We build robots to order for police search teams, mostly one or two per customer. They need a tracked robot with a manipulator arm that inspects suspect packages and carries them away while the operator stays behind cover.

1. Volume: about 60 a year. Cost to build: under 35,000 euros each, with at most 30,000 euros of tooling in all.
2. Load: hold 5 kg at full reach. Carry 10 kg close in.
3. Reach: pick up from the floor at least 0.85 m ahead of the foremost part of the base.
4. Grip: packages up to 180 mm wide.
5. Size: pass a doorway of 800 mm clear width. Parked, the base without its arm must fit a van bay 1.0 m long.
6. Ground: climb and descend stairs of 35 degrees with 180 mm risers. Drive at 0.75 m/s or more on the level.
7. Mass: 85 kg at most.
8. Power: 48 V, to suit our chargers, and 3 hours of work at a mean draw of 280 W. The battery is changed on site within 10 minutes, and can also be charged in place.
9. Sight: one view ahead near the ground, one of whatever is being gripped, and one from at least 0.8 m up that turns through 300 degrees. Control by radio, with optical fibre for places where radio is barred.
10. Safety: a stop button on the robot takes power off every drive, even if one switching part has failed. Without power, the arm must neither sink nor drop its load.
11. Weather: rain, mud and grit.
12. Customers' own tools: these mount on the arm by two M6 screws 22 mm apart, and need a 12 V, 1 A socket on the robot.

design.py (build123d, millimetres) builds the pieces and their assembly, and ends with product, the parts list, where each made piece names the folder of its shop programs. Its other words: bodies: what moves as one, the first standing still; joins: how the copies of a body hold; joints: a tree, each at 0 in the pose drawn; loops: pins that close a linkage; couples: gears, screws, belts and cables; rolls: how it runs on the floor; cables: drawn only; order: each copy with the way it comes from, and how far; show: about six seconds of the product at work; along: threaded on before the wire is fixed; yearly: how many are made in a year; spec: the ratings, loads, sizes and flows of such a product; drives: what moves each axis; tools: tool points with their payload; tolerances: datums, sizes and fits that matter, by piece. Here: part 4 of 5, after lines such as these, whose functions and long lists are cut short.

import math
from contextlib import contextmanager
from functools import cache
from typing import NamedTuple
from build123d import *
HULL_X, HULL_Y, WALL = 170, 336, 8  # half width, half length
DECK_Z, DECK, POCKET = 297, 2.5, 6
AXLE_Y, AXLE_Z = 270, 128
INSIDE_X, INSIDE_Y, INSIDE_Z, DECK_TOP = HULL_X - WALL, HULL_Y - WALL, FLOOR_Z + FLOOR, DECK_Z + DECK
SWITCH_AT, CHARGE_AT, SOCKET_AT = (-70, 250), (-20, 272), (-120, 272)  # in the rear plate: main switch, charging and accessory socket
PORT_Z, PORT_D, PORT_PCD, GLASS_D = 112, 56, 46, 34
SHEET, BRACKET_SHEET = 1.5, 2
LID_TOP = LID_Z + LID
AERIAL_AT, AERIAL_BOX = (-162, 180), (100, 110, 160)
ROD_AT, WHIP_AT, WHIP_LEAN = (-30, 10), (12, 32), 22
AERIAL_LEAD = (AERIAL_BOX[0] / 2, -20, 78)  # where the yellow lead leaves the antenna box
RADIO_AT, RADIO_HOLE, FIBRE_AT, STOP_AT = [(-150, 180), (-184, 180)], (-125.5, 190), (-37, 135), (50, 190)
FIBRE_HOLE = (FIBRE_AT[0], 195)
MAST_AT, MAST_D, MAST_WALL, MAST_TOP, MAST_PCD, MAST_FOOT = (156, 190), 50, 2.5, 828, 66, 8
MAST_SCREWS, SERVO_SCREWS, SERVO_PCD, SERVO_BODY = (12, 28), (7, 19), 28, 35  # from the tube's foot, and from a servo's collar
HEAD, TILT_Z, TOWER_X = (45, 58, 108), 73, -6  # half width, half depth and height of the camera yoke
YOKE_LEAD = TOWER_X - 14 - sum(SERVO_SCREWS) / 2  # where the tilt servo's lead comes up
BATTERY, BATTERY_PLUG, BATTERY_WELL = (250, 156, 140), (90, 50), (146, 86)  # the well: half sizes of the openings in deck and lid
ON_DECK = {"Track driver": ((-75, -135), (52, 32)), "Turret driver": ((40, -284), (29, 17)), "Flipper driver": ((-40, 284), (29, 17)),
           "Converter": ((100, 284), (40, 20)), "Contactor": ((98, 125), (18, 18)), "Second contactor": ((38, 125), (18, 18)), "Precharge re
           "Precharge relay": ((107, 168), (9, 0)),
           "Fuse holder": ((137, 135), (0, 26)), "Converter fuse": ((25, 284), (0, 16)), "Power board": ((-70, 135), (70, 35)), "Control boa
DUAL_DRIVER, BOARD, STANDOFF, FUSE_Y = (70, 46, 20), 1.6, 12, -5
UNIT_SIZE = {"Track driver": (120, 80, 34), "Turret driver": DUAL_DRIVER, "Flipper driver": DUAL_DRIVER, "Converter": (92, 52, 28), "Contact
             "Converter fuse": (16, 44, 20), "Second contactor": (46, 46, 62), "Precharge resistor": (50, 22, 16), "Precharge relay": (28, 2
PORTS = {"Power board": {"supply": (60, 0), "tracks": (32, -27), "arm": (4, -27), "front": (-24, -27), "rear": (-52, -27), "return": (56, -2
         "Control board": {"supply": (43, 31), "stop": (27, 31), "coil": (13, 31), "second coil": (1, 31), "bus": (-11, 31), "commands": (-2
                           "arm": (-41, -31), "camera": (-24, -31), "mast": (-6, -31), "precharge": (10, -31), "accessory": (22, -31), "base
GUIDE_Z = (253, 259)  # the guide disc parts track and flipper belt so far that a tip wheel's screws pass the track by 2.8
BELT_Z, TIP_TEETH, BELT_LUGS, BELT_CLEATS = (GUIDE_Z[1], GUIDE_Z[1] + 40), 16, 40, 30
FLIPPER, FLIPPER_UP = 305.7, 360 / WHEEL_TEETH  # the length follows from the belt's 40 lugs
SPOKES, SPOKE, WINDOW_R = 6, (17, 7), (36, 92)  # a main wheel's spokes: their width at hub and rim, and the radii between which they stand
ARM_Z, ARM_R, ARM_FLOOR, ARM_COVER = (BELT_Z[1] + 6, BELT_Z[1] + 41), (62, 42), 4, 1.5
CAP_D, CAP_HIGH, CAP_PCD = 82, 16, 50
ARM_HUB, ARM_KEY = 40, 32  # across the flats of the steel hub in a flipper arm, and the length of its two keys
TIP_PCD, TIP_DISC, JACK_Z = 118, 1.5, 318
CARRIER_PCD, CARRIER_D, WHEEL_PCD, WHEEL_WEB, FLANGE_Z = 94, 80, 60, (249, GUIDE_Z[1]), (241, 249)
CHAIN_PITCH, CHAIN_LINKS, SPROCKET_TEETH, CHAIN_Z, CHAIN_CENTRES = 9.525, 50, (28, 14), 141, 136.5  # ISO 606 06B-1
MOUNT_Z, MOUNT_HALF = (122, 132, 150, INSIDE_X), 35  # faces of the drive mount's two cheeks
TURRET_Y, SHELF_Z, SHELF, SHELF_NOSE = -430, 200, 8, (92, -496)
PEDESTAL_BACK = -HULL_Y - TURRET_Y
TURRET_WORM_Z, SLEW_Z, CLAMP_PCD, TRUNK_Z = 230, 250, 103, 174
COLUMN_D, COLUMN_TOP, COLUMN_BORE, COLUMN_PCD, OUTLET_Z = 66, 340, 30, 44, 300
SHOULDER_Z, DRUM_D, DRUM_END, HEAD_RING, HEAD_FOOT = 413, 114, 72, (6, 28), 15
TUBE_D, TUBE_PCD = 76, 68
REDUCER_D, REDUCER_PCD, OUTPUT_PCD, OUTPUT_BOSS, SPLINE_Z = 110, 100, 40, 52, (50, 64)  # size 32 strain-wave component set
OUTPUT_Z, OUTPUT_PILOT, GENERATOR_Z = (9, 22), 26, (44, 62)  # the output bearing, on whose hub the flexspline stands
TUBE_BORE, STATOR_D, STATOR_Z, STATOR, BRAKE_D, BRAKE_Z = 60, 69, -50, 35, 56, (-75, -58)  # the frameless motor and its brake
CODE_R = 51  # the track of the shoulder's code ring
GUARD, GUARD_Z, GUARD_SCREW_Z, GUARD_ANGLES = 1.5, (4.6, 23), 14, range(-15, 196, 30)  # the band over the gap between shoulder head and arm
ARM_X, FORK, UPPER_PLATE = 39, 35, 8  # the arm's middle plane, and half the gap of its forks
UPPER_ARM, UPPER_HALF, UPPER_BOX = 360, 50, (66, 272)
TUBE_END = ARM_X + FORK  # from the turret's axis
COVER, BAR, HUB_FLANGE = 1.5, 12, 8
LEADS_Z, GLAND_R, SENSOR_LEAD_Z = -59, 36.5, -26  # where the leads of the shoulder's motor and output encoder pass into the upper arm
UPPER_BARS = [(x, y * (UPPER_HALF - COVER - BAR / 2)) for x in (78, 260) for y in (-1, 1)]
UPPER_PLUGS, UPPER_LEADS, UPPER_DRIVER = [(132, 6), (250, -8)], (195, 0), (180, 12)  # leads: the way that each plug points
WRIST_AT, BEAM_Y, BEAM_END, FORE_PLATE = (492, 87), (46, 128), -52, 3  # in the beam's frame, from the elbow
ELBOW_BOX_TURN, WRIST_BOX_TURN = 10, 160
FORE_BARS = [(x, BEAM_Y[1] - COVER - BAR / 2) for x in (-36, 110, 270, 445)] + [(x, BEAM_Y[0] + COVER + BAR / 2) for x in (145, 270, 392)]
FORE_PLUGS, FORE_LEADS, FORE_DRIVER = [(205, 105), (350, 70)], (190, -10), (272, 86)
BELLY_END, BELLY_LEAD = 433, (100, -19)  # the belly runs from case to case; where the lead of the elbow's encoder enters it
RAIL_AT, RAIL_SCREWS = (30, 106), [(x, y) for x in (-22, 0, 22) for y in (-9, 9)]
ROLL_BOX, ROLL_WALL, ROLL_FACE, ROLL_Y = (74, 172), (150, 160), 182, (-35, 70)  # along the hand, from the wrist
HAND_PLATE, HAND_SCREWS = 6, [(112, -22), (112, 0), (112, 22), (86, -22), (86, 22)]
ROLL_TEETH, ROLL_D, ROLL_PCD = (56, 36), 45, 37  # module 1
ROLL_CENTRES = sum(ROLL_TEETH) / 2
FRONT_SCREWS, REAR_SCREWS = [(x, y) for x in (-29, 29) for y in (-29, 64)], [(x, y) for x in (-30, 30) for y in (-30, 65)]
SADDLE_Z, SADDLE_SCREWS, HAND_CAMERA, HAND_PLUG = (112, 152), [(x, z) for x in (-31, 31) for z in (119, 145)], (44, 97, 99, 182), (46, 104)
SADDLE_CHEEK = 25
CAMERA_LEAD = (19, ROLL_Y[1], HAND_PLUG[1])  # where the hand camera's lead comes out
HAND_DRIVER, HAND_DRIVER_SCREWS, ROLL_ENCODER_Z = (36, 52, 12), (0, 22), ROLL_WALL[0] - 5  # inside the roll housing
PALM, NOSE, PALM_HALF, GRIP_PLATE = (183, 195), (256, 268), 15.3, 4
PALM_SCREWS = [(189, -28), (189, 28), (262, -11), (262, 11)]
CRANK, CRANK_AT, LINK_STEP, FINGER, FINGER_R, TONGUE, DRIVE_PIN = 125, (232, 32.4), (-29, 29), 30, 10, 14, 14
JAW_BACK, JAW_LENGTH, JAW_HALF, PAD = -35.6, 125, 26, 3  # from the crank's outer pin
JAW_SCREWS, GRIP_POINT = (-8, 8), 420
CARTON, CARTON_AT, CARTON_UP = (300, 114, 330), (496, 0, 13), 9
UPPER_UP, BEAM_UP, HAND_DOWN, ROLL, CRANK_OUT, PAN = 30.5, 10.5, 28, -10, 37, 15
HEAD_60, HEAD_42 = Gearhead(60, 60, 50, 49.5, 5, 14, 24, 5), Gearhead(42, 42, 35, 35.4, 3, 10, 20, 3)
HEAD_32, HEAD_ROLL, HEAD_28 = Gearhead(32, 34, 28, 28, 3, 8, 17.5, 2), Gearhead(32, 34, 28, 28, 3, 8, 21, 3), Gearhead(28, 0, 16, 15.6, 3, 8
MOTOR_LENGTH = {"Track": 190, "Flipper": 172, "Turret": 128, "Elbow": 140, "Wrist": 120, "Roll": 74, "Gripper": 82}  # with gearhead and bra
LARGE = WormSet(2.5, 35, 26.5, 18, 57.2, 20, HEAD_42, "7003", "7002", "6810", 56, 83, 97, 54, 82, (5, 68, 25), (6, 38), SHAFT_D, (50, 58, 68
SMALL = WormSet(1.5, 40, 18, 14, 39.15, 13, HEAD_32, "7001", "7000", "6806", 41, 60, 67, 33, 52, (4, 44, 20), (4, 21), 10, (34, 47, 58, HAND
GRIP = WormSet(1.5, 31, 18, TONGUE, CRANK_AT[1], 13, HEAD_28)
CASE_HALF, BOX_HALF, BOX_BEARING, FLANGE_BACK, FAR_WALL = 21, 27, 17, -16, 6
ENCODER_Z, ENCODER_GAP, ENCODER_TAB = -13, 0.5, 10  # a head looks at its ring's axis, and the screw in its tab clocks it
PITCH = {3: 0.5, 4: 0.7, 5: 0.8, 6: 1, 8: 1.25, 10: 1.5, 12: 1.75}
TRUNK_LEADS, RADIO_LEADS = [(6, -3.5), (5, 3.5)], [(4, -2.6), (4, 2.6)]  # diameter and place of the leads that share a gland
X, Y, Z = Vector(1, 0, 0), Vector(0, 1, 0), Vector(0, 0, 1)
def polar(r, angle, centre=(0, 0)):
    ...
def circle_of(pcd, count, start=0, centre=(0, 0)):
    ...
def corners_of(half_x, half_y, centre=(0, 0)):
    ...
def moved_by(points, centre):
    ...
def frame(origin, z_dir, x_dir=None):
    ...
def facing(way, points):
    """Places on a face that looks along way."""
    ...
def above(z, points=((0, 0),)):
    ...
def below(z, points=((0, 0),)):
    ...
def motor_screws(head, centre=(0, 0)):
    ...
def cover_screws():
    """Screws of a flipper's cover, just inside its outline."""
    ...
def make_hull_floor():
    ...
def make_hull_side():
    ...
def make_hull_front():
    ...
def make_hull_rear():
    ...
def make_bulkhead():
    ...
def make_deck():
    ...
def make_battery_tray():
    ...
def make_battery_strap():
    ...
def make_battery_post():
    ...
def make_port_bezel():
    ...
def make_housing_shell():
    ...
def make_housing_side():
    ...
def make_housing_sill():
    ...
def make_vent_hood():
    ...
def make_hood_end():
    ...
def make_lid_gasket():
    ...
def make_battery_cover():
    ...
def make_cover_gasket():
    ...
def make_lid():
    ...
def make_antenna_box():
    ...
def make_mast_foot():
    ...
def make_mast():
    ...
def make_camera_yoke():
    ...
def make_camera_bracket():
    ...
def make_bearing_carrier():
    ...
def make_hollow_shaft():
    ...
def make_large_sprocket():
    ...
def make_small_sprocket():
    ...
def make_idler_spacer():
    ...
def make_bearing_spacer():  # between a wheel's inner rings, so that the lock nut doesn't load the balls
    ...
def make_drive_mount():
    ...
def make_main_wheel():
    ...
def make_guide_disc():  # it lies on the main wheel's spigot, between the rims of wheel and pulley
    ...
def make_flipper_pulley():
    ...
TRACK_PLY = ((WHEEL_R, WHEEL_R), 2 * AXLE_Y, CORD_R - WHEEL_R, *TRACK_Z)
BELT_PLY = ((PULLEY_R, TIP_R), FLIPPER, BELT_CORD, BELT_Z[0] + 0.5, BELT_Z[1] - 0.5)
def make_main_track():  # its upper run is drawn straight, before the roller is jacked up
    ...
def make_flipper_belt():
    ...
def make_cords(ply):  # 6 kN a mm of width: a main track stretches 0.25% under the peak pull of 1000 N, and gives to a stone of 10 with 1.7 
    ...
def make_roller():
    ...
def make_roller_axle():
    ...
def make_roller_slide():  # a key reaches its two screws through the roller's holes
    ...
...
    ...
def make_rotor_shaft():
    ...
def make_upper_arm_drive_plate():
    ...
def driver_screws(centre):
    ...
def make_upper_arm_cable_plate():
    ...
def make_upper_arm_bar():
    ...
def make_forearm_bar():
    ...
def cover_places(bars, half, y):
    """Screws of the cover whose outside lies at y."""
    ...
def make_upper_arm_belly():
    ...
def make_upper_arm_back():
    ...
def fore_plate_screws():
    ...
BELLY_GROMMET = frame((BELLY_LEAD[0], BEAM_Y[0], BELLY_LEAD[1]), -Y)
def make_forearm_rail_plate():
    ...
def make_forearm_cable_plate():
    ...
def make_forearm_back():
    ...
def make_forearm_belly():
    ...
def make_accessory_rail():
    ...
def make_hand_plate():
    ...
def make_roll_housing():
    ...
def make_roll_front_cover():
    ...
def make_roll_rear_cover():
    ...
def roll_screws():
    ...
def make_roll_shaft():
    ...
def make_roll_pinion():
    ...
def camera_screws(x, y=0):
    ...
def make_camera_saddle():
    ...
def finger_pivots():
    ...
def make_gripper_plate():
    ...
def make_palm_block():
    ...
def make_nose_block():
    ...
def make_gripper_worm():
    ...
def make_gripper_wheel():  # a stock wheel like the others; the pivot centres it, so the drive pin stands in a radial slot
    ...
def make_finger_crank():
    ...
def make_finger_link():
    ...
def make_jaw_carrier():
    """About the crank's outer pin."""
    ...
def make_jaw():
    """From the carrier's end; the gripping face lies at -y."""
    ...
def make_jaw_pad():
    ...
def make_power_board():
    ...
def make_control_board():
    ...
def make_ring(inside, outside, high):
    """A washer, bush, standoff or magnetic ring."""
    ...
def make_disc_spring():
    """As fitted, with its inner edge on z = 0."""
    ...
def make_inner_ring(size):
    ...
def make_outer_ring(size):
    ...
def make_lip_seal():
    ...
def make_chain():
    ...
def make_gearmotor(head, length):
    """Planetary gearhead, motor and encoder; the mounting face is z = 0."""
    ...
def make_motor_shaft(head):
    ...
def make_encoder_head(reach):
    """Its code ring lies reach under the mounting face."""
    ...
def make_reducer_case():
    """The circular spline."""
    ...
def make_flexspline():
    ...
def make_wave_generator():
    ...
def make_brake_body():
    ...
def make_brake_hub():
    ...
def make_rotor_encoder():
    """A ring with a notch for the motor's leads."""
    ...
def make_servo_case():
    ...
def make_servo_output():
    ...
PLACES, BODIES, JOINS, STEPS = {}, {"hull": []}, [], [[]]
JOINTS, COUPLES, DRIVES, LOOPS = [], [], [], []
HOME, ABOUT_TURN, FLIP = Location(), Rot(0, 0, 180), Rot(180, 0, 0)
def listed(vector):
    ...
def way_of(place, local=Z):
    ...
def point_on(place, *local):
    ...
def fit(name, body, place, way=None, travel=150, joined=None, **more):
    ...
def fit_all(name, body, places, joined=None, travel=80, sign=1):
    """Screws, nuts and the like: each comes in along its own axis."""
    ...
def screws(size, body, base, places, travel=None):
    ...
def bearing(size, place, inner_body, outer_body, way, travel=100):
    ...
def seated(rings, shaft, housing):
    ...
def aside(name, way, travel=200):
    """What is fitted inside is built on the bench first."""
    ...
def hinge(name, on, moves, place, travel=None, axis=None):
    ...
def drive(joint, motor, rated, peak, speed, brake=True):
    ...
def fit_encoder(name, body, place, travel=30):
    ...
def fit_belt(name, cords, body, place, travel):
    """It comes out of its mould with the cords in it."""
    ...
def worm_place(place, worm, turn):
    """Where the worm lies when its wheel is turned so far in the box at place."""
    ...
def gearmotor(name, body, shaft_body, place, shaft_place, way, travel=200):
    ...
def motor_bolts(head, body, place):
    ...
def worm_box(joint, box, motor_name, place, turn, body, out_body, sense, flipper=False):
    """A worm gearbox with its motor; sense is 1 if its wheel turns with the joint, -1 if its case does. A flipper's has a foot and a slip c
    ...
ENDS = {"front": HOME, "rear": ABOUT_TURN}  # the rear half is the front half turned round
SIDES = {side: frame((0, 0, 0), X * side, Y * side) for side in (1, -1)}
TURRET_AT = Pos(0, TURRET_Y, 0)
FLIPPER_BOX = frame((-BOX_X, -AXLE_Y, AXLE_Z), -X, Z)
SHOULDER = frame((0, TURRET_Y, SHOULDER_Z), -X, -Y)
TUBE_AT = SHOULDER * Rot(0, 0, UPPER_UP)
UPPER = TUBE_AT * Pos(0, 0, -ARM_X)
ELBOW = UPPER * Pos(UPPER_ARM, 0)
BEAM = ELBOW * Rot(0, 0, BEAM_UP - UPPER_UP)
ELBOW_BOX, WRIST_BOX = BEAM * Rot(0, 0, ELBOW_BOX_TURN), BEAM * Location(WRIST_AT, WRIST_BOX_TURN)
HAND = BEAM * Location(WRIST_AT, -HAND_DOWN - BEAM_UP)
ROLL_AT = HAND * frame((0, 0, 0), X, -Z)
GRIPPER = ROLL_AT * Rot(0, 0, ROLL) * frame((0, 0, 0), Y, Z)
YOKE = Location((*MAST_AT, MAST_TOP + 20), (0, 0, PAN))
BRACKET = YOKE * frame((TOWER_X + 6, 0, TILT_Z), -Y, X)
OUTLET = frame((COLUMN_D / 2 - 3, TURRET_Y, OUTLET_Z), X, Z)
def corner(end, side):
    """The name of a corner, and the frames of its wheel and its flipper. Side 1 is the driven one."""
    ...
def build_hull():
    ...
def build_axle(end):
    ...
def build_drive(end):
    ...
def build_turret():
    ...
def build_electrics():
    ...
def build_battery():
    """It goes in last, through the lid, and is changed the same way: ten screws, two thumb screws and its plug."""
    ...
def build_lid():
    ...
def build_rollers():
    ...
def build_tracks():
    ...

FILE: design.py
def build_flipper(end, side):
    name, at, arm = corner(end, side)
    body, wheel, tip, out, tip_at = f"{end} flippers", f"{name} wheel", f"{name} tip wheel", way_of(at), arm * Pos(FLIPPER, 0)
    fit("Guide disc", wheel, at * Pos(0, 0, GUIDE_Z[0]), out, 100)
    with aside(f"{name} belt", out, 100):
        rim = fit("Tip wheel", tip, tip_at)
        rings = [bearing("6903", tip_at * Pos(0, 0, z), body, tip, out * way, 30) for z, way in ((BELT_Z[0] + 5, -1), (BELT_Z[1] - 7, 1))]
        belt = fit_belt("Flipper belt", "Belt cords", body, arm, 60)
        pulley = fit("Flipper pulley", wheel, at * Rot(0, 0, 180 * (side > 0)), out, 60)
        for face in (tip_at * Pos(0, 0, BELT_Z[0]) * FLIP, tip_at * Pos(0, 0, BELT_Z[1])):
            fit("Tip disc", tip, face, way_of(face), 30)
            screws("BM4x12", tip, face, above(TIP_DISC, tip_screws()))
        fit("Tip axle", body, tip_at, out, 60)  # it slides in by hand; only the outer rings, which turn under the load, are pressed
        fit("Tip washer", body, tip_at * Pos(0, 0, BELT_Z[0] + 3.5), -out, 20)
        screws("BM6x12", body, tip_at, below(BELT_Z[0] + 3.5))
        JOINS.extend([outer, rim, "press"] for _, outer in rings)
    screws("M6x22", wheel, at, above(BELT_Z[0] + 4, circle_of(WHEEL_PCD, SPOKES)), 100)
    fit("Thrust washer", body, at * Pos(0, 0, ARM_Z[0] - 1.5), out, 50)
    for seat in (arm, arm * ABOUT_TURN):
        fit("Arm key", body, seat * Pos(9, 0, ARM_Z[1] - 2.5 - ARM_KEY / 2), way_of(seat, X), 30)
    with aside(f"{name} flipper", out, 100):
        side_member = fit("Flipper arm", body, arm)
        fit("Arm hub", body, arm, out, 40, (side_member, "press"))
        fit("Tension block", body, tip_at, out, 50)
        screws("M6x25", body, tip_at, facing(X, [(ARM_R[1] - 3, 0, JACK_Z)]))
    screws("M8x35", body, tip_at, above(ARM_Z[0] + ARM_FLOOR + 20))
    fit("Shaft washer", body, arm * Pos(0, 0, ARM_Z[1]), out, 20)
    fit("Shaft bolt", body, arm * Pos(0, 0, ARM_Z[1] + 3), out, 40)
    fit("Flipper cover", body, arm * Pos(0, 0, ARM_Z[1]), out, 40)
    screws("M4x10", body, arm, above(ARM_Z[1] + ARM_COVER, cover_screws()))
    fit("Hub cap", body, arm * Pos(0, 0, ARM_Z[1] + ARM_COVER), out, 40)
    screws("M4x25", body, arm, above(ARM_Z[1] + ARM_COVER + CAP_HIGH, circle_of(CAP_PCD, 6, 30)))
    hinge(tip, body, tip, tip_at * Pos(0, 0, sum(BELT_Z) / 2), axis=X)
    COUPLES.append({"follows": tip, "drive": wheel, "between": [rim, pulley], "belt": belt})


def fit_driver(body, plate, thick, centre):
    """A dual driver on the inside of a link's plate."""
    at = plate * Pos(*centre, thick)
    fit("Dual driver", body, at, way_of(at), 30)
    screws("BM3x14" if thick > 5 else "BM3x10", body, at, below(-thick, driver_screws((0, 0))))


def plug_place(plate, centre, lead):
    return plate * frame((*centre, 0), -Z, (*polar(1, lead), 0))


UPPER_CABLE_PLATE, FORE_CABLE_PLATE = UPPER * Pos(0, 0, -FORK - UPPER_PLATE), BEAM * Pos(0, 0, -BOX_HALF - FORE_PLATE)
PLUGS = [*(plug_place(UPPER_CABLE_PLATE, *plug) for plug in zip(UPPER_PLUGS, UPPER_LEADS)),
         *(plug_place(FORE_CABLE_PLATE, *plug) for plug in zip(FORE_PLUGS, FORE_LEADS)), ROLL_AT * frame((FORK, *HAND_PLUG), X, -Z)]


def build_upper_arm():
    body, rotor, left = "upper arm", "shoulder rotor", way_of(SHOULDER)
    face, drive_plate = FORK + UPPER_PLATE - ARM_X, UPPER * Pos(0, 0, FORK)
    head = fit("Shoulder head", "turret", SHOULDER, Z, 40)
    screws("M6x20", "turret", TURRET_AT, above(COLUMN_TOP + HEAD_FOOT - 6.5, head_screws()), 140)
    fit("Shoulder code ring", "turret", SHOULDER * Pos(0, 0, HEAD_RING[0] - 1), -left, 60, (head, "glue"))
    fit("Shoulder guard", "turret", SHOULDER, -left, 60)
    screws("BM4x8", "turret", SHOULDER, guard_screws(DRUM_D / 2 + GUARD))
    fit("Joint seal", "turret", SHOULDER * Pos(0, 0, OUTPUT_Z[0]) * FLIP, left, 40, (head, "press"))
    with aside("shoulder output", left, 50):
        hub = fit("Shoulder hub", body, TUBE_AT)
        seated(bearing("RB6013", SHOULDER * Pos(0, 0, OUTPUT_Z[0]), body, "turret", -left, 30), hub, head)
        fit("Hub sleeve", body, TUBE_AT * Pos(0, 0, face), -left, 20, (hub, "press"))
    fit("Upper arm drive plate", body, drive_plate, -left, 60)
    fit_encoder("Short encoder head", body, drive_plate * SHOULDER_ENCODER)
    with aside("tube flange", -left, 30):
        flange, back = fit("Tube flange", body, TUBE_AT), FORK - ARM_X - 10
        fit("Rotor seal", body, TUBE_AT * Pos(0, 0, back + 8.5) * FLIP, -left, 20, (flange, "press"))
    flexspline = fit("Flexspline", body, TUBE_AT, left, 60)
    screws("M8x40", body, TUBE_AT, above(OUTPUT_Z[1] + 4, circle_of(OUTPUT_PCD, 8, 22.5)), 90)
    fit("Shoulder shim", "turret", SHOULDER * Pos(0, 0, OUTPUT_Z[1]), left, 60)
    fit("Reducer spacer", "turret", SHOULDER, left, 60)
    fit("Reducer case", "turret", SHOULDER, left, 40)
    with aside("shoulder motor", -left, 40):
        tube = fit("Motor tube", body, TUBE_AT)
        stator = fit("Shoulder stator", body, TUBE_AT * Pos(0, 0, STATOR_Z), left, 60, (tube, "glue"))
        fit("Motor gland", body, TUBE_AT * MOTOR_GLAND, way_of(TUBE_AT, X), 20)
    screws("BM4x10", body, TUBE_AT, tube_screws(TUBE_D / 2), 14)
    with aside("rotor", -left, 160):
        shaft = fit("Rotor shaft", rotor, TUBE_AT)
        JOINS.append([bearing("6803", TUBE_AT * Pos(0, 0, back), rotor, body, left, 90)[0], shaft, "press"])
        magnets = fit("Shoulder rotor", rotor, TUBE_AT * Pos(0, 0, STATOR_Z + 1), -left, 70, (shaft, "glue"))
        fit("Shoulder encoder disc", rotor, TUBE_AT * Pos(0, 0, STATOR_Z - 6), -left, 50, (shaft, "glue"))
        fit("Rotor key", rotor, TUBE_AT * Pos(4.5, 0, rotor_keys()[1]), way_of(TUBE_AT, X), 20)
        fit("Shoulder brake hub", rotor, TUBE_AT, -left, 40)
    fit("Rotor key", rotor, TUBE_AT * Pos(4.5, 0, rotor_keys()[0]), [way_of(TUBE_AT, X) * 10, left * 40])
    generator = fit("Wave generator", rotor, TUBE_AT, left, 40)
    fit("Rotor shim", rotor, TUBE_AT * Pos(0, 0, GENERATOR_Z[1]), left, 30)
    screws("BM5x10", rotor, TUBE_AT, above(GENERATOR_Z[1] + 1.5))
    fit("Shoulder drum", "turret", SHOULDER, left, 50)
    screws("M5x50", "turret", SHOULDER, above(DRUM_END - 5, circle_of(REDUCER_PCD, 8, 22.5)))
    screws("BM4x10", "turret", SHOULDER, drum_plug(DRUM_D / 2))
    fit("Shoulder encoder", body, TUBE_AT * Pos(0, 0, STATOR_Z - 6), -left, 70, (tube, "glue"))
    for x, y in UPPER_BARS:
        fit("Upper arm bar", body, UPPER * Pos(x, y), -left, 80)
    screws("M5x18", body, UPPER, above(FORK + UPPER_PLATE, UPPER_BARS))
    with aside("upper arm side", -left, 60):
        fit("Upper arm cable plate", body, UPPER_CABLE_PLATE)
        fit_driver(body, UPPER_CABLE_PLATE, UPPER_PLATE, UPPER_DRIVER)
        for place in PLUGS[:2]:
            fit("Angle plug", body, place, -left, 20)
    with aside("brake", -left, 60):
        cap = fit("Tube cap", body, TUBE_AT)
        inner, outer = bearing("6001", TUBE_AT * Pos(0, 0, BRAKE_Z[0] - 8), rotor, body, left, 30)
        JOINS.extend([[inner, shaft, "glue"], [outer, cap, "press"]])  # it slides onto the shaft with retaining compound, so that no force goes through its balls
        fit("Shoulder brake", body, TUBE_AT, left, 30)
        screws("M3x20", body, TUBE_AT, below(-TUBE_END - UPPER_PLATE - 5, circle_of(46, 3)))
    screws("BM4x20", body, TUBE_AT, below(-TUBE_END - UPPER_PLATE - 5, circle_of(TUBE_PCD, 6, 30)))
    screws("M5x18", body, UPPER_CABLE_PLATE, below(0, UPPER_BARS))  # last, once the cap has placed the plate
    for name, side in (("Upper arm belly", -1), ("Upper arm back", 1)):
        with aside(name.lower(), way_of(UPPER, Y) * side, 110):
            cover = fit(name, body, UPPER)
            if side < 0:
                for grommet, z in (("Lead bush", LEADS_Z), ("Sensor lead bush", SENSOR_LEAD_Z)):
                    fit(grommet, body, UPPER * frame((UPPER_BOX[0], 0, ARM_X + z), -X), -way_of(UPPER, X), 20, (cover, "press"))
        screws("M4x10", body, UPPER, cover_places(UPPER_BARS, FORK, side * UPPER_HALF))
    hinge("shoulder", "turret", body, TUBE_AT, (-12 - UPPER_UP, 143 - UPPER_UP))
    hinge(rotor, body, rotor, TUBE_AT)
    COUPLES.append({"follows": rotor, "drive": "shoulder", "ratio": -161, "between": [generator, flexspline], "unit": True})
    drive("shoulder", [stator, magnets], 175, 300, 12)  # a motor of 1.58 N m, geared 161:1 at 70%; the reducer is rated 178, with peaks of 484


def fit_hubs(name, box, body, place):
    _, pcd, _, plate = box.hub
    for side in (place * Pos(0, 0, FORK), place * FLIP * Pos(0, 0, FORK)):
        fit(name, body, side, way_of(side), 30)
        screws(f"M4x{plate + HUB_FLANGE}", body, side, above(plate + HUB_FLANGE, circle_of(pcd, 8, 22.5)))
        screws("M6x30" if box is LARGE else "M4x20", body, side, above(plate + HUB_FLANGE, circle_of(box.end_screws[1], 6, 30)))


def build_forearm():
    body, left, rail_plate = "forearm", way_of(BEAM), BEAM * Pos(0, 0, BOX_HALF)
    with aside("forearm", way_of(UPPER, X), 150):
        fit("Forearm cable plate", body, FORE_CABLE_PLATE)
        fit_driver(body, FORE_CABLE_PLATE, FORE_PLATE, FORE_DRIVER)
        for place in PLUGS[2:4]:
            fit("Angle plug", body, place, -left, 20)
            fit("Plug nut", body, place * Pos(0, 0, -FORE_PLATE) * FLIP, left, 20)
        with aside("elbow box", left, 90):
            elbow = worm_box("elbow", LARGE, "Elbow gearmotor", ELBOW_BOX, UPPER_UP - BEAM_UP - ELBOW_BOX_TURN, body, "upper arm", -1)
        with aside("wrist box", left, 90):
            wrist = worm_box("wrist", SMALL, "Wrist gearmotor", WRIST_BOX, -HAND_DOWN - BEAM_UP - WRIST_BOX_TURN, body, "hand", 1)
        for x, y in FORE_BARS:
            fit("Forearm bar", body, BEAM * Pos(x, y), left, 80)
        with aside("forearm belly", left, 70):
            belly = fit("Forearm belly", body, BEAM)
            fit("Sensor lead bush", body, BEAM * BELLY_GROMMET, -way_of(BEAM, Y), 20, (belly, "press"))
        with aside("forearm side", left, 50):
            fit("Forearm rail plate", body, rail_plate)
            rail = rail_plate * Pos(*RAIL_AT, FORE_PLATE)
            fit("Accessory rail", body, rail, left, 20)
            screws("M4x20", body, rail, above(10, RAIL_SCREWS))
            fit_all("Nut M4", body, [rail * place for place in below(-FORE_PLATE, RAIL_SCREWS)], travel=20)
        for faces, z in ((above, BOX_HALF + FORE_PLATE), (below, -BOX_HALF - FORE_PLATE)):
            screws("BM4x16", body, BEAM, faces(z, fore_plate_screws()))
            screws("BM4x12", body, BEAM, faces(z, FORE_BARS))
        fit("Forearm back", body, BEAM, way_of(BEAM, Y), 70)
        for y in BEAM_Y:
            screws("BM4x10", body, BEAM, cover_places(FORE_BARS, BOX_HALF, y))
    fit_hubs("Elbow hub", LARGE, "upper arm", ELBOW)
    hinge("elbow", "upper arm", body, ELBOW, (-138, 12))
    hinge("wrist", body, "hand", HAND, (-41, 139))
    drive("elbow", elbow, 100, 180, 18)
    drive("wrist", wrist, 60, 80, 22)  # a motor of 0.22 N m, geared 800:1 at 36%; 10 kg in the level hand take 51


def build_hand():
    body, ahead, shaft_at = "hand", way_of(ROLL_AT), ROLL_AT * Rot(0, 0, ROLL)
    with aside("hand", ahead, 120):
        housing = fit("Roll housing", body, ROLL_AT)
        motor_at = ROLL_AT * Pos(0, ROLL_CENTRES, ROLL_WALL[0])
        pinion_at = ROLL_AT * Location((0, ROLL_CENTRES), (180 - ROLL * ROLL_TEETH[0]) / ROLL_TEETH[1])
        motor = gearmotor("Roll gearmotor", body, "roll pinion", motor_at, pinion_at * Pos(0, 0, ROLL_WALL[0]), -ahead, 110)
        motor_bolts(HEAD_ROLL, body, motor_at)
        rear = bearing("6809", ROLL_AT * Pos(0, 0, ROLL_WALL[1] - 7), "gripper", body, ahead, 30)
        pinion = fit("Roll pinion", "roll pinion", pinion_at, ahead, 30, (motor[1], "press"))
        shaft = fit("Roll shaft", "gripper", shaft_at, ahead, 40)
        front = bearing("6809", ROLL_AT * Pos(0, 0, ROLL_BOX[1]), "gripper", body, ahead, 30)
        seated(rear, shaft, housing)
        seated(front, shaft, fit("Roll front cover", body, ROLL_AT, ahead, 30))
        screws("M4x12", body, ROLL_AT, above(ROLL_FACE - 4.5, FRONT_SCREWS))
        fit("Roll encoder disc", "gripper", shaft_at * Pos(0, 0, ROLL_ENCODER_Z), -ahead, 90, (shaft, "glue"))
        fit("Roll encoder", body, ROLL_AT * Pos(0, 0, ROLL_ENCODER_Z), -ahead, 90, (housing, "glue"))
        with aside("roll rear cover", -ahead, 30):
            fit("Roll rear cover", body, ROLL_AT * Pos(0, 0, ROLL_BOX[0] - COVER))
            fit("Hand driver", body, ROLL_AT * Pos(0, 0, ROLL_BOX[0]), ahead, 20)
            screws("BM3x8", body, ROLL_AT, below(ROLL_BOX[0] - COVER, corners_of(*HAND_DRIVER_SCREWS)))
        screws("BM3x6", body, ROLL_AT, below(ROLL_BOX[0] - COVER, REAR_SCREWS))
        fit("Angle plug", body, PLUGS[4], way_of(PLUGS[4]), 20)
        fit("Camera lead bush", body, ROLL_AT * frame(CAMERA_LEAD, Y), way_of(ROLL_AT, Y), 20, (housing, "press"))
        with aside("hand camera", way_of(ROLL_AT, Y), 30):
            fit("Camera saddle", body, ROLL_AT)
            fit("Hand camera", body, ROLL_AT * Pos(0, HAND_CAMERA[1]), way_of(ROLL_AT, Y), 40)
            screws("BM4x8", body, ROLL_AT, camera_screws(SADDLE_CHEEK, HAND_CAMERA[1]))
        screws("M4x12", body, ROLL_AT, facing(Y, [(x, ROLL_Y[1] + 5, z) for x, z in SADDLE_SCREWS]))
        for side in (HAND * Pos(0, 0, FORK), HAND * FLIP * Pos(0, 0, FORK)):
            fit("Hand plate", body, side, way_of(side), 30)
            screws("M5x12", body, side, above(HAND_PLATE, HAND_SCREWS))
    fit_hubs("Wrist hub", SMALL, body, HAND)
    hinge("hand roll", body, "gripper", shaft_at * Pos(0, 0, ROLL_BOX[1]), (-180 - ROLL, 180 - ROLL))
    hinge("roll pinion", body, "roll pinion", pinion_at * Pos(0, 0, ROLL_BOX[1]))
    COUPLES.append({"follows": "roll pinion", "drive": "hand roll", "ratio": -ROLL_TEETH[0] / ROLL_TEETH[1], "between": [pinion, shaft]})
    drive("hand roll", motor, 12, 18, 60)

def build_finger(name, base, wheel_turn):
    """One parallelogram: crank with its worm wheel, link, carrier and jaw."""
    crank, link, jaw, up = f"{name} crank", f"{name} link", f"{name} jaw", way_of(base)
    crank_at, link_at = (base * Location(pivot, CRANK_OUT) for pivot in finger_pivots())
    carrier_at = base * Pos(*polar(CRANK, CRANK_OUT, CRANK_AT))
    jaw_at, along = carrier_at * Pos(0, JAW_BACK), way_of(crank_at, X)
    with aside(f"{name} finger", way_of(base, Y), 80):
        carrier = fit("Jaw carrier", jaw, carrier_at)
        fit_all("Carrier bush", jaw, [carrier_at * place for place in above(-TONGUE / 2, [(0, 0), LINK_STEP])], (carrier, "press"), 30)
        bars = [fit("Finger crank", crank, crank_at, -along, 50), fit("Finger link", link, link_at, -along, 50)]
        for bar, body, at in zip(bars, (crank, link), (crank_at, link_at)):
            fit("Finger pin", body, at * Pos(CRANK, 0, -FINGER / 2), up, 40, (bar, "press"))
        wheel = fit("Gripper wheel", crank, crank_at * Rot(0, 0, wheel_turn), -along, 50)
        fit("Drive pin", crank, crank_at * Pos(DRIVE_PIN, 0, -FINGER / 2), up, 40, (bars[0], "press"))
        finger = fit("Jaw", jaw, jaw_at, -way_of(base, Y), 40)
        screws("M5x16", jaw, jaw_at, facing(-Y, [(23, -6.5, z) for z in JAW_SCREWS]))
        fit("Jaw pad", jaw, jaw_at * frame((0, -12, 0), -Y, X), -way_of(base, Y), 20, (finger, "glue"))
    for bar, body, at in zip(bars, (crank, link), (crank_at, link_at)):
        fit("Pivot pin", body, at * Pos(0, 0, -20), up, 50, (bar, "press"))
    hinge("grip" if name == "left" else crank, "gripper", crank, crank_at, (-28.6, 43) if name == "left" else None)
    hinge(link, "gripper", link, link_at)
    hinge(jaw, crank, jaw, carrier_at)
    LOOPS.append({"between": [link, jaw], "at": point_on(link_at, CRANK, 0, 0), "axis": listed(up)})
    return wheel


def build_gripper():
    body, ahead = "gripper", way_of(GRIPPER, X)
    worm_at = worm_place(GRIPPER * Location(CRANK_AT, 180), GRIP, CRANK_OUT - 180)
    with aside("palm", ahead, 100):
        palm = fit("Palm block", body, GRIPPER)
        motor = gearmotor("Gripper gearmotor", body, "grip worm", GRIPPER * frame((PALM[0], 0, 0), X, Y), worm_at * Pos(0, 0, CRANK_AT[0] - PALM[0]) * FLIP, -ahead, 40)
        screws("M3x16", body, GRIPPER, facing(X, [(PALM[1], y, z) for y, z in motor_screws(HEAD_28)]))
        fit("Thrust bush", body, GRIPPER * frame((PALM[0] + 3, 0, 0), X), ahead, 40, (palm, "press"))  # takes the worm's thrust as the jaws open
    screws("M4x20", body, GRIPPER, facing(X, [(PALM[1], y, z) for y, z in roll_screws()]))
    worm = fit("Gripper worm", "grip worm", worm_at, ahead, 30)
    with aside("nose", ahead, 30):
        nose = fit("Nose block", body, GRIPPER)
        fit("Nose bush", body, GRIPPER * frame((NOSE[0], 0, 0), -X), -ahead, 20, (nose, "press"))
    for k, side in enumerate((GRIPPER * Pos(0, 0, PALM_HALF), GRIPPER * FLIP * Pos(0, 0, PALM_HALF))):
        with aside(f"gripper plate {k + 1}", way_of(side), 30):
            plate = fit("Gripper plate", body, side)
            fit_all("Pivot bush", body, [side * place for place in above(0, [(x, s * y) for x, y in finger_pivots() for s in (-1, 1)])], (plate, "press"), 20)
        screws("M4x12", body, side, above(GRIP_PLATE, PALM_SCREWS))
    wheels = [build_finger("left", GRIPPER, 0), build_finger("right", GRIPPER * FLIP, 180)]
    hinge("grip worm", body, "grip worm", worm_at)
    COUPLES.append({"follows": "grip worm", "drive": "grip", "ratio": GRIP.teeth, "between": [worm, wheels[0]]})
    COUPLES.append({"follows": "right crank", "drive": "grip worm", "ratio": 1 / GRIP.teeth, "between": [wheels[1], worm]})
    drive("grip", motor, 50, 70, 6)  # with its plain thrust bushes, the worm locks at any friction over 0.05; below that, the brake holds it
    fit("Carton", body, GRIPPER * Location(CARTON_AT, (0, -CARTON_UP, 0)), ahead, 200)


build_hull()
build_turret()
build_rollers()
for each in ENDS:
    build_axle(each)
for each in ENDS:
    build_drive(each)
build_electrics()
build_lid()
build_tracks()
for each in ENDS:
    for hand_side in SIDES:
        build_flipper(each, hand_side)
build_upper_arm()
build_forearm()
build_hand()
build_gripper()
build_battery()


# ---------------------------------------------------------------- wiring
CABLES, RED, YELLOW = [], "red rubber", "#d9a514 plastic"


def run(body, place, *points):
    return [(body, (place * Pos(*point)).position) for point in points]


def cable(d, points, finish="black rubber", bend=3.2):
    """A cable along a line of points; bend is the radius of its corners, in diameters."""
    ways = [(b - a).normalized() for (_, a), (_, b) in zip(points, points[1:])]
    room = [(b - a).length * (0.95 if k in (0, len(ways) - 1) else 0.48) for k, ((_, a), (_, b)) in enumerate(zip(points, points[1:]))]
    through = [(*points[0], ways[0])]
    for k, (body, point) in enumerate(points[1:-1]):
        back = min(max(bend * d * math.tan(math.radians(ways[k].get_angle(ways[k + 1])) / 2), d), *room[k:k + 2])
        through += [(body, point - ways[k] * back, ways[k]), (body, point + ways[k + 1] * back, ways[k + 1])]
    CABLES.append({"d": d, "finish": finish, "through": [[body, listed(point), listed(way)] for body, point, way in through + [(*points[-1], ways[-1])]]})


def terminal(name, x=0, y=0):
    (u, v), _ = ON_DECK[name]
    return u + x, v + y, DECK_TOP + UNIT_SIZE[name][2]


def port(board, name, along=0):
    ((u, v), _), (x, y) = ON_DECK[f"{board} board"], PORTS[f"{board} board"][name]
    return u + x, v + y + along, DECK_Z + STANDOFF + BOARD


def overhead(a, z, b, *onward):
    """Up from a, across at height z, and down or up to b."""
    return run("hull", HOME, a, (*a[:2], z), (*b[:2], z), b, *onward)


def beside(a, z, lane, b, *onward):
    """As overhead, but along the housing's side at x = lane, clear of the battery's well."""
    return run("hull", HOME, a, (*a[:2], z), (lane, a[1], z), (lane, b[1], z), (*b[:2], z), b, *onward)


def wire_supply():
    (p, q), pack, fuse = BATTERY_PLUG, INSIDE_Z + SHEET + BATTERY[2] + 14, "Fuse holder"
    x, y, z = SWITCH_AT[0], HULL_Y - 34, SWITCH_AT[1]
    cable(6, overhead((p + 13, q, pack), 350, terminal(fuse, 0, -22)), RED)
    cable(6, overhead(terminal(fuse, 0, 22), 350, (115, 242, z), (x + 5, 262, z), (x + 5, y, z)), RED)
    cable(6, overhead(terminal("Contactor", 11), 402, (x - 5, 225, z), (x - 5, y, z)), RED)
    cable(6, overhead(terminal("Contactor", -11), 384, terminal("Second contactor", 11)), RED)
    cable(6, overhead(terminal("Second contactor", -11), 386, port("Power", "supply", 3.6)), RED)
    cable(2.5, overhead(terminal("Contactor", -11, 3), 371, terminal("Precharge relay", 0, -4)), RED)
    cable(2.5, overhead(terminal("Precharge relay", -8, 4), 340, terminal("Precharge resistor", 16)), RED)
    cable(2.5, overhead(terminal("Precharge resistor", -16), 371, terminal("Second contactor", -11, 3)), RED)
    cable(3, beside(port("Control", "precharge"), 358, 168, terminal("Precharge relay", 8, 6)))
    cable(6, run("hull", HOME, (p, q, pack), (p, q, 345), (p - 10, 92, 345), (-10, 92, 345), (*port("Power", "supply", -3.6)[:2], 345), port("Power", "supply", -3.6)))
    cable(4, overhead(terminal("Converter fuse", 0, -14), 346, (24, 242, z + 8), (x, 280, z + 8), (x, y, z + 8)), RED)
    cable(3, overhead(terminal("Converter fuse", 0, 14), 342, terminal("Converter", -36, 14)), RED)
    cable(3, overhead(port("Power", "return"), 366, terminal("Converter", -36, 0)))
    cable(5, beside(terminal("Converter", 36, -14), 350, 200, port("Control", "supply")))
    charge, accessory = ((u, HULL_Y - 18, v) for u, v in (CHARGE_AT, SOCKET_AT))
    cable(5, run("hull", HOME, charge, (charge[0], 160, charge[2]), (p - 13, 100, charge[2]), (p - 13, q, charge[2]), (p - 13, q, pack)))
    cable(4, beside(port("Control", "accessory"), 372, -205, (accessory[0], 225, accessory[2]), accessory))
    cable(4, beside(port("Control", "stop"), 394, 172, (*STOP_AT, LID_TOP - 34)))
    for socket, contactor, high in (("coil", "Contactor", 366), ("second coil", "Second contactor", 372)):
        cable(3, beside(port("Control", socket), high, 160, (*terminal(contactor, 0, -16)[:2], DECK_TOP + 52)))
    cable(3, beside(port("Control", "bus"), 354, -156, port("Power", "bus")))


def wire_drives():
    cable(8, beside(port("Power", "tracks"), 364, -166, terminal("Track driver", 36, 28)))
    cable(6, beside(port("Power", "front"), 382, -178, terminal("Turret driver", -26, 12)))
    cable(6, overhead(port("Power", "rear"), 346, terminal("Flipper driver", -26, -12)))
    cable(4, overhead(port("Control", "base"), 350, terminal("Track driver", 50, -20)))
    cable(4, overhead(terminal("Track driver", 38, -28), 350, terminal("Turret driver", -28, -12)))
    cable(4, beside(terminal("Track driver", -52, 28), 348, -192, terminal("Flipper driver", -26, 4)))
    motor_y, end_x = AXLE_Y - CHAIN_CENTRES, MOTOR_LENGTH["Track"] - MOUNT_Z[0]
    cable(8, overhead(terminal("Track driver", -20, 10), 364, (-115, -205, 250), (-100, -motor_y, 250), (-100, -motor_y, AXLE_Z), (-end_x, -motor_y, AXLE_Z)))
    cable(8, beside(terminal("Track driver", 6, 10), 382, 186, (115, 215, 250), (100, motor_y, 250), (100, motor_y, AXLE_Z), (end_x, motor_y, AXLE_Z)))
    for turn, driver, side in ((HOME, "Turret driver", 1), (ABOUT_TURN, "Flipper driver", -1)):
        box = turn * FLIPPER_BOX
        cable(6, overhead(terminal(driver, -14 * side, -12 * side), 378, point_on(box, LARGE.radius + MOTOR_LENGTH["Flipper"], LARGE.centres, 0)))
        head = point_on(box, LARGE.radius + 9, 0, ENCODER_Z)
        cable(3, overhead(terminal(driver, -8 * side, 12 * side), 334, (10 * side, -240 * side, 280), (*head[:2], 272), head))
    cable(6, overhead(terminal("Turret driver", 24, 12), 342, (LARGE.centres, MOTOR_LENGTH["Turret"] - 12 - HULL_Y, TURRET_WORM_Z + HEAD_42.body / 2 - 1)))
    cable(3, overhead(terminal("Turret driver", 4, 12), 334, (24, -240, TURRET_WORM_Z - ENCODER_Z), (0, -300, TURRET_WORM_Z - ENCODER_Z), (0, 9 - HULL_Y, TURRET_WORM_Z - ENCODER_Z)))
    cable(4, overhead(port("Control", "camera"), 336, (96, -232, 170), (24, -292, 160), (0, -288, 140), (0, -288, PORT_Z), (0, 22 - INSIDE_Y, PORT_Z)))


def wire_lid():
    radio_top = LID_TOP + 96
    for k, (name, radio, foot) in enumerate((("commands", RADIO_AT[0], WHIP_AT), ("video", RADIO_AT[1], ROD_AT))):
        (x, v), (u, w) = polar(RADIO_LEADS[k][1], 90, RADIO_HOLE), moved_by([foot], AERIAL_AT)[0]
        cable(4, beside(port("Control", name), 404 + 6 * k, -166, (x, v, radio_top + 16 + 6 * k), (radio[0], v - 14 * (1 - k), radio_top + 16 + 6 * k), (radio[0], v - 14 * (1 - k), radio_top)))
        cable(3, run("hull", HOME, (radio[0], w - 6 - 14 * k, radio_top), (radio[0], w - 6 - 14 * k, radio_top + 14), (u, w, radio_top + 36), (u, w, LID_TOP + AERIAL_BOX[2] - 14)))
    cable(4, beside(port("Control", "fibre"), 396, -156, (*FIBRE_HOLE, LID_TOP + 35), (FIBRE_AT[0], FIBRE_AT[1] + 14, LID_TOP + 35)))
    wall, v, z = Vector(*AERIAL_AT, LID_TOP) + Vector(AERIAL_LEAD)
    cable(6, run("hull", HOME, (RADIO_AT[0][0] + 14, v, z), (wall + 12, v, z), (FIBRE_AT[0] - 36, FIBRE_AT[1], LID_TOP + 36), (FIBRE_AT[0] - 14, FIBRE_AT[1], LID_TOP + 35)), YELLOW)
    cable(5, beside(port("Control", "mast"), 404, 200, (*MAST_AT, MAST_TOP - 120), (MAST_AT[0] + 14, MAST_AT[1], MAST_TOP - 70), (MAST_AT[0] + 14, MAST_AT[1], MAST_TOP - SERVO_BODY)))
    cable(4, run("camera yoke", YOKE, (0, 0, 0), (0, 0, 24), (YOKE_LEAD, 0, 24), (YOKE_LEAD, 0, TILT_Z - 22.4)))
    cable(4, run("camera", BRACKET, (0, 0, 0), (6, 0, 0)))


def wire_arm():
    for (d, x), start, z in zip(TRUNK_LEADS, (port("Power", "arm"), port("Control", "arm")), (420, 342)):  # these two twist in the turret's bore
        trunk = (4 * x - 14, -225, TRUNK_Z), (x, -300, TRUNK_Z), (x, TURRET_Y, TRUNK_Z), (x, TURRET_Y, SHELF_Z + 16)
        cable(d, (beside(start, z, -180, *trunk) if x < 0 else overhead(start, z, *trunk))
              + run("turret", TURRET_AT, (0.7 * x, 0.7 * x, SLEW_Z - 14), (0, x, SLEW_Z + 6), (0, x, OUTLET_Z), (COLUMN_D / 2 - 9, x, OUTLET_Z)))
    tail, lead = (30, 0, 15), (52, 0, 15)  # the three loops bend on 3.5 diameters or more through their joints' ranges
    cable(8, run("turret", OUTLET, (48, 0, 52), (58, 0, 52)) + run("turret", SHOULDER, (-10, 4, -120)) + run("upper arm", TUBE_AT, (36, 24, -114)) + run("upper arm", PLUGS[0], lead, tail), bend=6)
    cable(8, run("upper arm", PLUGS[1], tail, lead) + run("upper arm", ELBOW, (-16, -24, -84)) + run("forearm", BEAM, (36, 10, -84)) + run("forearm", PLUGS[2], (80, 0, 15), tail), bend=6)
    cable(8, run("forearm", PLUGS[3], tail, lead) + run("forearm", BEAM * Pos(*WRIST_AT), (-30, -30, -82)) + run("hand", HAND, (10, 20, -86)) + run("hand", PLUGS[4], lead, tail), bend=6)
    (x, y), (length, _, high), inner = UPPER_DRIVER, DUAL_DRIVER, 6 - FORK - UPPER_PLATE
    top = high - FORK
    for (u, v), along in zip(UPPER_PLUGS, (-4, 26)):
        cable(6, run("upper arm", UPPER, (u, v, inner), (u, v, 6), (x + along, y - 14, 6), (x + along, y - 14, top)))
    z, sensor = ARM_X + LEADS_Z, ARM_X + SENSOR_LEAD_Z
    cable(8, run("upper arm", UPPER, (28, 0, z), (82, 0, z), (103, 12, 14), (x - 26, 12, 14), (x - 26, 12, top)))  # one lead for motor, brake and rotor encoder
    cable(1.5, run("upper arm", TUBE_AT, (24, 0, STATOR_Z), (24, 0, LEADS_Z + 2.5), (30.5, 0, LEADS_Z + 2.5)))
    cable(1, run("upper arm", TUBE_AT, (26, 4.5, STATOR_Z - 5), (26, 1, LEADS_Z + 3.2), (30.5, 1, LEADS_Z + 3.2)))
    cable(3, run("upper arm", UPPER, (CODE_R, 0, FORK - 9), (CODE_R, 0, sensor), (82, 0, sensor), (112, 24, 22), (x - 26, 24, 22), (x - 26, 24, top)))
    (x, y), inner, z = FORE_DRIVER, 6 - BOX_HALF - FORE_PLATE, 10 - BOX_HALF
    back, front = x - length / 2, x + length / 2
    for (u, v), side in zip(FORE_PLUGS, (-1, 1)):
        cable(5, run("forearm", BEAM, (u, v, inner), (u, v, 14), (x + side * 24, y - 8, 14), (x + side * 24, y - 8, high - BOX_HALF)))
    rear = LARGE.radius + MOTOR_LENGTH["Elbow"]
    cable(4, run("forearm", ELBOW_BOX, (rear, LARGE.centres, -8), (rear + 12, LARGE.centres, -8)) + run("forearm", BEAM, (back - 16, 90, z), (back, 90, z)))
    rear = SMALL.radius + MOTOR_LENGTH["Wrist"]
    cable(4, run("forearm", WRIST_BOX, (rear, SMALL.centres, 8), (rear + 12, SMALL.centres, 8)) + run("forearm", BEAM, (x + 10, y + 14, 8), (x + 10, y + 14, high - BOX_HALF)))
    u, w = BELLY_LEAD
    cable(3, run("forearm", ELBOW_BOX, (LARGE.radius + 9, 0, ENCODER_Z)) + run("forearm", BEAM, (u, 18, w), (u, 61, w), (170, 68, -22), (215, 70, z), (back, 70, z)))
    cable(3, run("forearm", WRIST_BOX, (SMALL.radius + 9, 0, ENCODER_Z), (SMALL.radius + 24, 0, ENCODER_Z)) + run("forearm", BEAM, (360, 116, -22), (325, 102, -21), (front, 102, z)))
    (y, z), inner, top = HAND_PLUG, FORK - 6, ROLL_BOX[0] + HAND_DRIVER[2]
    cable(3, run("hand", ROLL_AT, (inner, y - 2, z), (19, y - 2, z), (19, 25, z), (12, 12, z - 4), (12, 12, top)))
    cable(3, run("hand", ROLL_AT, (inner, y + 2.5, z), (CAMERA_LEAD[0], y + 2.5, z), (CAMERA_LEAD[0], HAND_CAMERA[1] - 11, z)))
    cable(3, run("hand", ROLL_AT, (0, 18, top), (0, 18, z - 4), (0, ROLL_CENTRES - HEAD_ROLL.body / 2, z - 4)))
    cable(2, run("hand", ROLL_AT, (-12, 18, top), (-12, 18, top + 10), (-22, 12, z + 10), (-22, 12, ROLL_ENCODER_Z)))
    cable(3, run("hand", ROLL_AT, (13, -4, top), (13, -4, top + 10), (6, -23, top + 10), (-21, -20, top + 5), (-21, 0, top + 3))  # slack for half a turn of the roll each way
          + run("gripper", ROLL_AT, (0, 0, top + 7), (0, 0, PALM[0] - MOTOR_LENGTH["Gripper"])))


wire_supply()
wire_drives()
wire_lid()
wire_arm()


# ---------------------------------------------------------------- the product
AL_6061, AL_5052, AL_7075 = "aluminium 6061-T6", "aluminium 5052-H32", "aluminium 7075-T6"
BLACK = "#1d1f23 paint"


def made(name, material, finish):
    return {name: {"folder": name.lower().replace(" ", "_"), "material": material, "finish": finish}}


def bought(name, what, finish=None, grams=None, threads=None, **more):
    return {name: {key: value for key, value in {"bought": what, "finish": finish, "grams": grams, "threads": threads, **more}.items() if value}}


def threads_at(places, d, depth, pitch=None):
    return [{"male": False, "d": d, "pitch": pitch or PITCH[d], "from": listed(place.position), "to": point_on(place, 0, 0, -depth)} for place in places]


def stud(d, pitch, length):
    return [{"male": True, "d": d, "pitch": pitch, "from": [0, 0, 0], "to": [0, 0, -length]}]


def placed(name, piece):
    return [place * piece for place in PLACES[name]]


if __name__ == "__main__":
    assembly = Compound(children=[
        *placed("Hull floor", make_hull_floor()),  # Hull floor
        *placed("Hull side", make_hull_side()),  # Hull side
        *placed("Hull front", make_hull_front()),  # Hull front
        *placed("Hull rear", make_hull_rear()),  # Hull rear
        *placed("Deck", make_deck()),  # Deck
        *placed("Port bezel", make_port_bezel()),  # Port bezel
        *placed("Mast foot", make_mast_foot()),  # Mast foot
        *placed("Mast", make_mast()),  # Mast
        *placed("Bearing carrier", make_bearing_carrier()),  # Bearing carrier
        *placed("Main wheel", make_main_wheel()),  # Main wheel
        *placed("Guide disc", make_guide_disc()),  # Guide disc
        *placed("Flipper pulley", make_flipper_pulley()),  # Flipper pulley
        *placed("Flipper arm", make_flipper_arm()),  # Flipper arm
        *placed("Flipper cover", make_flipper_cover()),  # Flipper cover
        *placed("Tip disc", make_tip_disc()),  # Tip disc
        *placed("Large worm case", make_large_worm_case()),  # Large worm case
        *placed("Flipper worm case", make_flipper_worm_case()),  # Flipper worm case
        *placed("Small worm case", make_small_worm_case()),  # Small worm case
        *placed("Large worm lid", make_large_worm_lid()),  # Large worm lid
        *placed("Small worm lid", make_small_worm_lid()),  # Small worm lid
        *placed("Shelf", make_shelf()),  # Shelf
        *placed("Pedestal", make_pedestal()),  # Pedestal
        *placed("Clamp ring", make_clamp_ring()),  # Clamp ring
        *placed("Column", make_column()),  # Column
        *placed("Shoulder head", make_shoulder_head()),  # Shoulder head
        *placed("Shoulder drum", make_shoulder_drum()),  # Shoulder drum
        *placed("Motor tube", make_motor_tube()),  # Motor tube
        *placed("Tube cap", make_tube_cap()),  # Tube cap
        *placed("Upper arm drive plate", make_upper_arm_drive_plate()),  # Upper arm drive plate
        *placed("Upper arm cable plate", make_upper_arm_cable_plate()),  # Upper arm cable plate
        *placed("Forearm rail plate", make_forearm_rail_plate()),  # Forearm rail plate
        *placed("Forearm cable plate", make_forearm_cable_plate()),  # Forearm cable plate
        *placed("Accessory rail", make_accessory_rail()),  # Accessory rail
        *placed("Hand plate", make_hand_plate()),  # Hand plate
        *placed("Roll housing", make_roll_housing()),  # Roll housing
        *placed("Roll front cover", make_roll_front_cover()),  # Roll front cover
        *placed("Camera saddle", make_camera_saddle()),  # Camera saddle
        *placed("Bulkhead", make_bulkhead()),  # Bulkhead
        *placed("Drive mount", make_drive_mount()),  # Drive mount
        *placed("Idler spacer", make_idler_spacer()),  # Idler spacer
        *placed("Upper arm bar", make_upper_arm_bar()),  # Upper arm bar
        *placed("Forearm bar", make_forearm_bar()),  # Forearm bar
        *placed("Tension block", make_tension_block()),  # Tension block
        *placed("Housing shell", make_housing_shell()),  # Housing shell
        *placed("Housing side", make_housing_side()),  # Housing side
        *placed("Vent hood", make_vent_hood()),  # Vent hood
        *placed("Hood end", make_hood_end()),  # Hood end
        *placed("Lid", make_lid()),  # Lid
        *placed("Camera bracket", make_camera_bracket()),  # Camera bracket
        *placed("Upper arm belly", make_upper_arm_belly()),  # Upper arm belly
        *placed("Upper arm back", make_upper_arm_back()),  # Upper arm back
        *placed("Forearm back", make_forearm_back()),  # Forearm back
        *placed("Forearm belly", make_forearm_belly()),  # Forearm belly
        *placed("Roll rear cover", make_roll_rear_cover()),  # Roll rear cover
        *placed("Battery tray", make_battery_tray()),  # Battery tray
        *placed("Battery strap", make_battery_strap()),  # Battery strap
        *placed("Elbow hub", make_elbow_hub()),  # Elbow hub
        *placed("Wrist hub", make_wrist_hub()),  # Wrist hub
        *placed("Gripper plate", make_gripper_plate()),  # Gripper plate
        *placed("Palm block", make_palm_block()),  # Palm block
        *placed("Nose block", make_nose_block()),  # Nose block
        *placed("Finger crank", make_finger_crank()),  # Finger crank
        *placed("Finger link", make_finger_link()),  # Finger link
        *placed("Jaw carrier", make_jaw_carrier()),  # Jaw carrier
        *placed("Jaw", make_jaw()),  # Jaw
        *placed("Roller axle", make_roller_axle()),  # Roller axle
        *placed("Tip axle", make_tip_axle()),  # Tip axle
        *placed("Large output shaft", make_large_output_shaft()),  # Large output shaft
        *placed("Clutch shaft", make_clutch_shaft()),  # Clutch shaft
        *placed("Clutch cone", make_clutch_cone()),  # Clutch cone
        *placed("Small output shaft", make_small_output_shaft()),  # Small output shaft
        *placed("Turret hub", make_turret_hub()),  # Turret hub
        *placed("Hollow shaft", make_hollow_shaft()),  # Hollow shaft
        *placed("Roll shaft", make_roll_shaft()),  # Roll shaft
        *placed("Long half shaft", make_long_half_shaft()),  # Long half shaft
        *placed("Short half shaft", make_short_half_shaft()),  # Short half shaft
        *placed("Rotor shaft", make_rotor_shaft()),  # Rotor shaft
        *placed("Roll pinion", make_roll_pinion()),  # Roll pinion
        *placed("Large sprocket", make_large_sprocket()),  # Large sprocket
        *placed("Small sprocket", make_small_sprocket()),  # Small sprocket
        *placed("Large worm", make_large_worm()),  # Large worm
        *placed("Small worm", make_small_worm()),  # Small worm
        *placed("Turret worm", make_turret_worm()),  # Turret worm
        *placed("Gripper worm", make_gripper_worm()),  # Gripper worm
        *placed("Large worm wheel", make_large_worm_wheel()),  # Large worm wheel
        *placed("Flipper worm wheel", make_flipper_worm_wheel()),  # Flipper worm wheel
        *placed("Disc spring", make_disc_spring()),  # Disc spring
        *placed("Small worm wheel", make_small_worm_wheel()),  # Small worm wheel
        *placed("Gripper wheel", make_gripper_wheel()),  # Gripper wheel
        *placed("Main track", make_main_track()),  # Main track
        *placed("Flipper belt", make_flipper_belt()),  # Flipper belt
        *placed("Jaw pad", make_jaw_pad()),  # Jaw pad
        *placed("Lid gasket", make_lid_gasket()),  # Lid gasket
        *placed("Roller", make_roller()),  # Roller
        *placed("Tip wheel", make_tip_wheel()),  # Tip wheel
        *placed("Hub cap", make_hub_cap()),  # Hub cap
        *placed("Antenna box", make_antenna_box()),  # Antenna box
        *placed("Camera yoke", make_camera_yoke()),  # Camera yoke
        *placed("Chin cover", make_chin_cover()),  # Chin cover
        *placed("Shoulder guard", make_shoulder_guard()),  # Shoulder guard
        *placed("Power board", make_power_board()),  # Power board
        *placed("Control board", make_control_board()),  # Control board
        *placed("Bearing spacer", make_bearing_spacer()),  # Bearing spacer
        *placed("Tube flange", make_tube_flange()),  # Tube flange
        *placed("Reducer spacer", make_reducer_spacer()),  # Reducer spacer
        *placed("Shoulder hub", make_shoulder_hub()),  # Shoulder hub
        *placed("Roller slide", make_roller_slide()),  # Roller slide
        *placed("Jack block", make_jack_block()),  # Jack block
        *placed("Arm hub", make_arm_hub()),  # Arm hub
        *placed("Battery post", make_battery_post()),  # Battery post
        *placed("Battery cover", make_battery_cover()),  # Battery cover
        *placed("Cover gasket", make_cover_gasket()),  # Cover gasket
        *placed("Housing sill", make_housing_sill()),  # Housing sill
        *placed("Track cords", make_cords(TRACK_PLY)),  # Track cords
        *placed("Belt cords", make_cords(BELT_PLY)),  # Belt cords
        *placed("Track gearmotor", make_gearmotor(HEAD_60, MOTOR_LENGTH["Track"])),  # Track gearmotor
        *placed("Track gearmotor shaft", make_motor_shaft(HEAD_60)),  # Track gearmotor shaft
        *placed("Flipper gearmotor", make_gearmotor(HEAD_42, MOTOR_LENGTH["Flipper"])),  # Flipper gearmotor
        *placed("Flipper gearmotor shaft", make_motor_shaft(HEAD_42)),  # Flipper gearmotor shaft
        *placed("Turret gearmotor", make_gearmotor(HEAD_42, MOTOR_LENGTH["Turret"])),  # Turret gearmotor
        *placed("Turret gearmotor shaft", make_motor_shaft(HEAD_42)),  # Turret gearmotor shaft
        *placed("Elbow gearmotor", make_gearmotor(HEAD_42, MOTOR_LENGTH["Elbow"])),  # Elbow gearmotor
        *placed("Elbow gearmotor shaft", make_motor_shaft(HEAD_42)),  # Elbow gearmotor shaft
        *placed("Wrist gearmotor", make_gearmotor(HEAD_32, MOTOR_LENGTH["Wrist"])),  # Wrist gearmotor

        *placed("Wrist gearmotor shaft", make_motor_shaft(HEAD_32)),  # Wrist gearmotor shaft
        *placed("Roll gearmotor", make_gearmotor(HEAD_ROLL, MOTOR_LENGTH["Roll"])),  # Roll gearmotor
        *placed("Roll gearmotor shaft", make_motor_shaft(HEAD_ROLL)),  # Roll gearmotor shaft
        *placed("Gripper gearmotor", make_gearmotor(HEAD_28, MOTOR_LENGTH["Gripper"])),  # Gripper gearmotor
        *placed("Gripper gearmotor shaft", make_motor_shaft(HEAD_28)),  # Gripper gearmotor shaft
        *placed("Bearing 6001 inner ring", make_inner_ring("6001")),  # Bearing 6001 inner ring
        *placed("Bearing 6001 outer ring", make_outer_ring("6001")),  # Bearing 6001 outer ring
        *placed("Bearing 6903 inner ring", make_inner_ring("6903")),  # Bearing 6903 inner ring
        *placed("Bearing 6903 outer ring", make_outer_ring("6903")),  # Bearing 6903 outer ring
        *placed("Bearing 6008 inner ring", make_inner_ring("6008")),  # Bearing 6008 inner ring
        *placed("Bearing 6008 outer ring", make_outer_ring("6008")),  # Bearing 6008 outer ring
        *placed("Bearing 6806 inner ring", make_inner_ring("6806")),  # Bearing 6806 inner ring
        *placed("Bearing 6806 outer ring", make_outer_ring("6806")),  # Bearing 6806 outer ring
        *placed("Bearing 6809 inner ring", make_inner_ring("6809")),  # Bearing 6809 inner ring
        *placed("Bearing 6809 outer ring", make_outer_ring("6809")),  # Bearing 6809 outer ring
        *placed("Bearing 6810 inner ring", make_inner_ring("6810")),  # Bearing 6810 inner ring
        *placed("Bearing 6810 outer ring", make_outer_ring("6810")),  # Bearing 6810 outer ring
        *placed("Bearing 6803 inner ring", make_inner_ring("6803")),  # Bearing 6803 inner ring
        *placed("Bearing 6803 outer ring", make_outer_ring("6803")),  # Bearing 6803 outer ring
        *placed("Bearing 7000 inner ring", make_inner_ring("7000")),  # Bearing 7000 inner ring
        *placed("Bearing 7000 outer ring", make_outer_ring("7000")),  # Bearing 7000 outer ring
        *placed("Bearing 7002 inner ring", make_inner_ring("7002")),  # Bearing 7002 inner ring
        *placed("Bearing 7002 outer ring", make_outer_ring("7002")),  # Bearing 7002 outer ring
        *placed("Bearing 7001 inner ring", make_inner_ring("7001")),  # Bearing 7001 inner ring
        *placed("Bearing 7001 outer ring", make_outer_ring("7001")),  # Bearing 7001 outer ring
        *placed("Bearing 7003 inner ring", make_inner_ring("7003")),  # Bearing 7003 inner ring
        *placed("Bearing 7003 outer ring", make_outer_ring("7003")),  # Bearing 7003 outer ring
        *placed("Bearing RB6013 inner ring", make_inner_ring("RB6013")),  # Bearing RB6013 inner ring
        *placed("Bearing RB6013 outer ring", make_outer_ring("RB6013")),  # Bearing RB6013 outer ring
        *placed("Reducer case", make_reducer_case()),  # Reducer case
        *placed("Flexspline", make_flexspline()),  # Flexspline
        *placed("Wave generator", make_wave_generator()),  # Wave generator
        *placed("Shoulder stator", make_ring(44, STATOR_D - 0.06, STATOR)),  # Shoulder stator
        *placed("Shoulder rotor", make_ring(16, 43, STATOR - 2)),  # Shoulder rotor
        *placed("Shoulder encoder", make_rotor_encoder()),  # Shoulder encoder
        *placed("Shoulder encoder disc", make_ring(16, 34, 5)),  # Shoulder encoder disc
        *placed("Shoulder brake", make_brake_body()),  # Shoulder brake
        *placed("Shoulder brake hub", make_brake_hub()),  # Shoulder brake hub
        *placed("Head servo", make_servo_case()),  # Head servo
        *placed("Head servo output", make_servo_output()),  # Head servo output
        *placed("Large encoder ring", make_ring(LARGE.flange + 0.06, LARGE.flange + 3, 6)),  # Large encoder ring
        *placed("Small encoder ring", make_ring(SMALL.flange + 0.06, SMALL.flange + 3, 6)),  # Small encoder ring
        *placed("Encoder head", make_encoder_head(LARGE.radius - LARGE.flange / 2 - 1.5)),  # Encoder head
        *placed("Flipper encoder head", make_encoder_head(LARGE.radius - SMALL.flange / 2 - 1.5)),  # Flipper encoder head
        *placed("Long encoder head", make_encoder_head(PEDESTAL_BACK - LARGE.flange / 2 - 1.5)),  # Long encoder head
        *placed("Short encoder head", make_encoder_head(UPPER_PLATE + 1)),  # Short encoder head
        *placed("Shoulder code ring", make_ring(2 * CODE_R - 7.9, 2 * CODE_R + 8, 1)),  # Shoulder code ring
        *placed("Roll encoder", make_ring(45, 56, 5)),  # Roll encoder
        *placed("Roll encoder disc", make_ring(36, 44, 5)),  # Roll encoder disc
        *placed("Chain", make_chain()),  # Chain
        *placed("Lip seal", make_lip_seal()),  # Lip seal
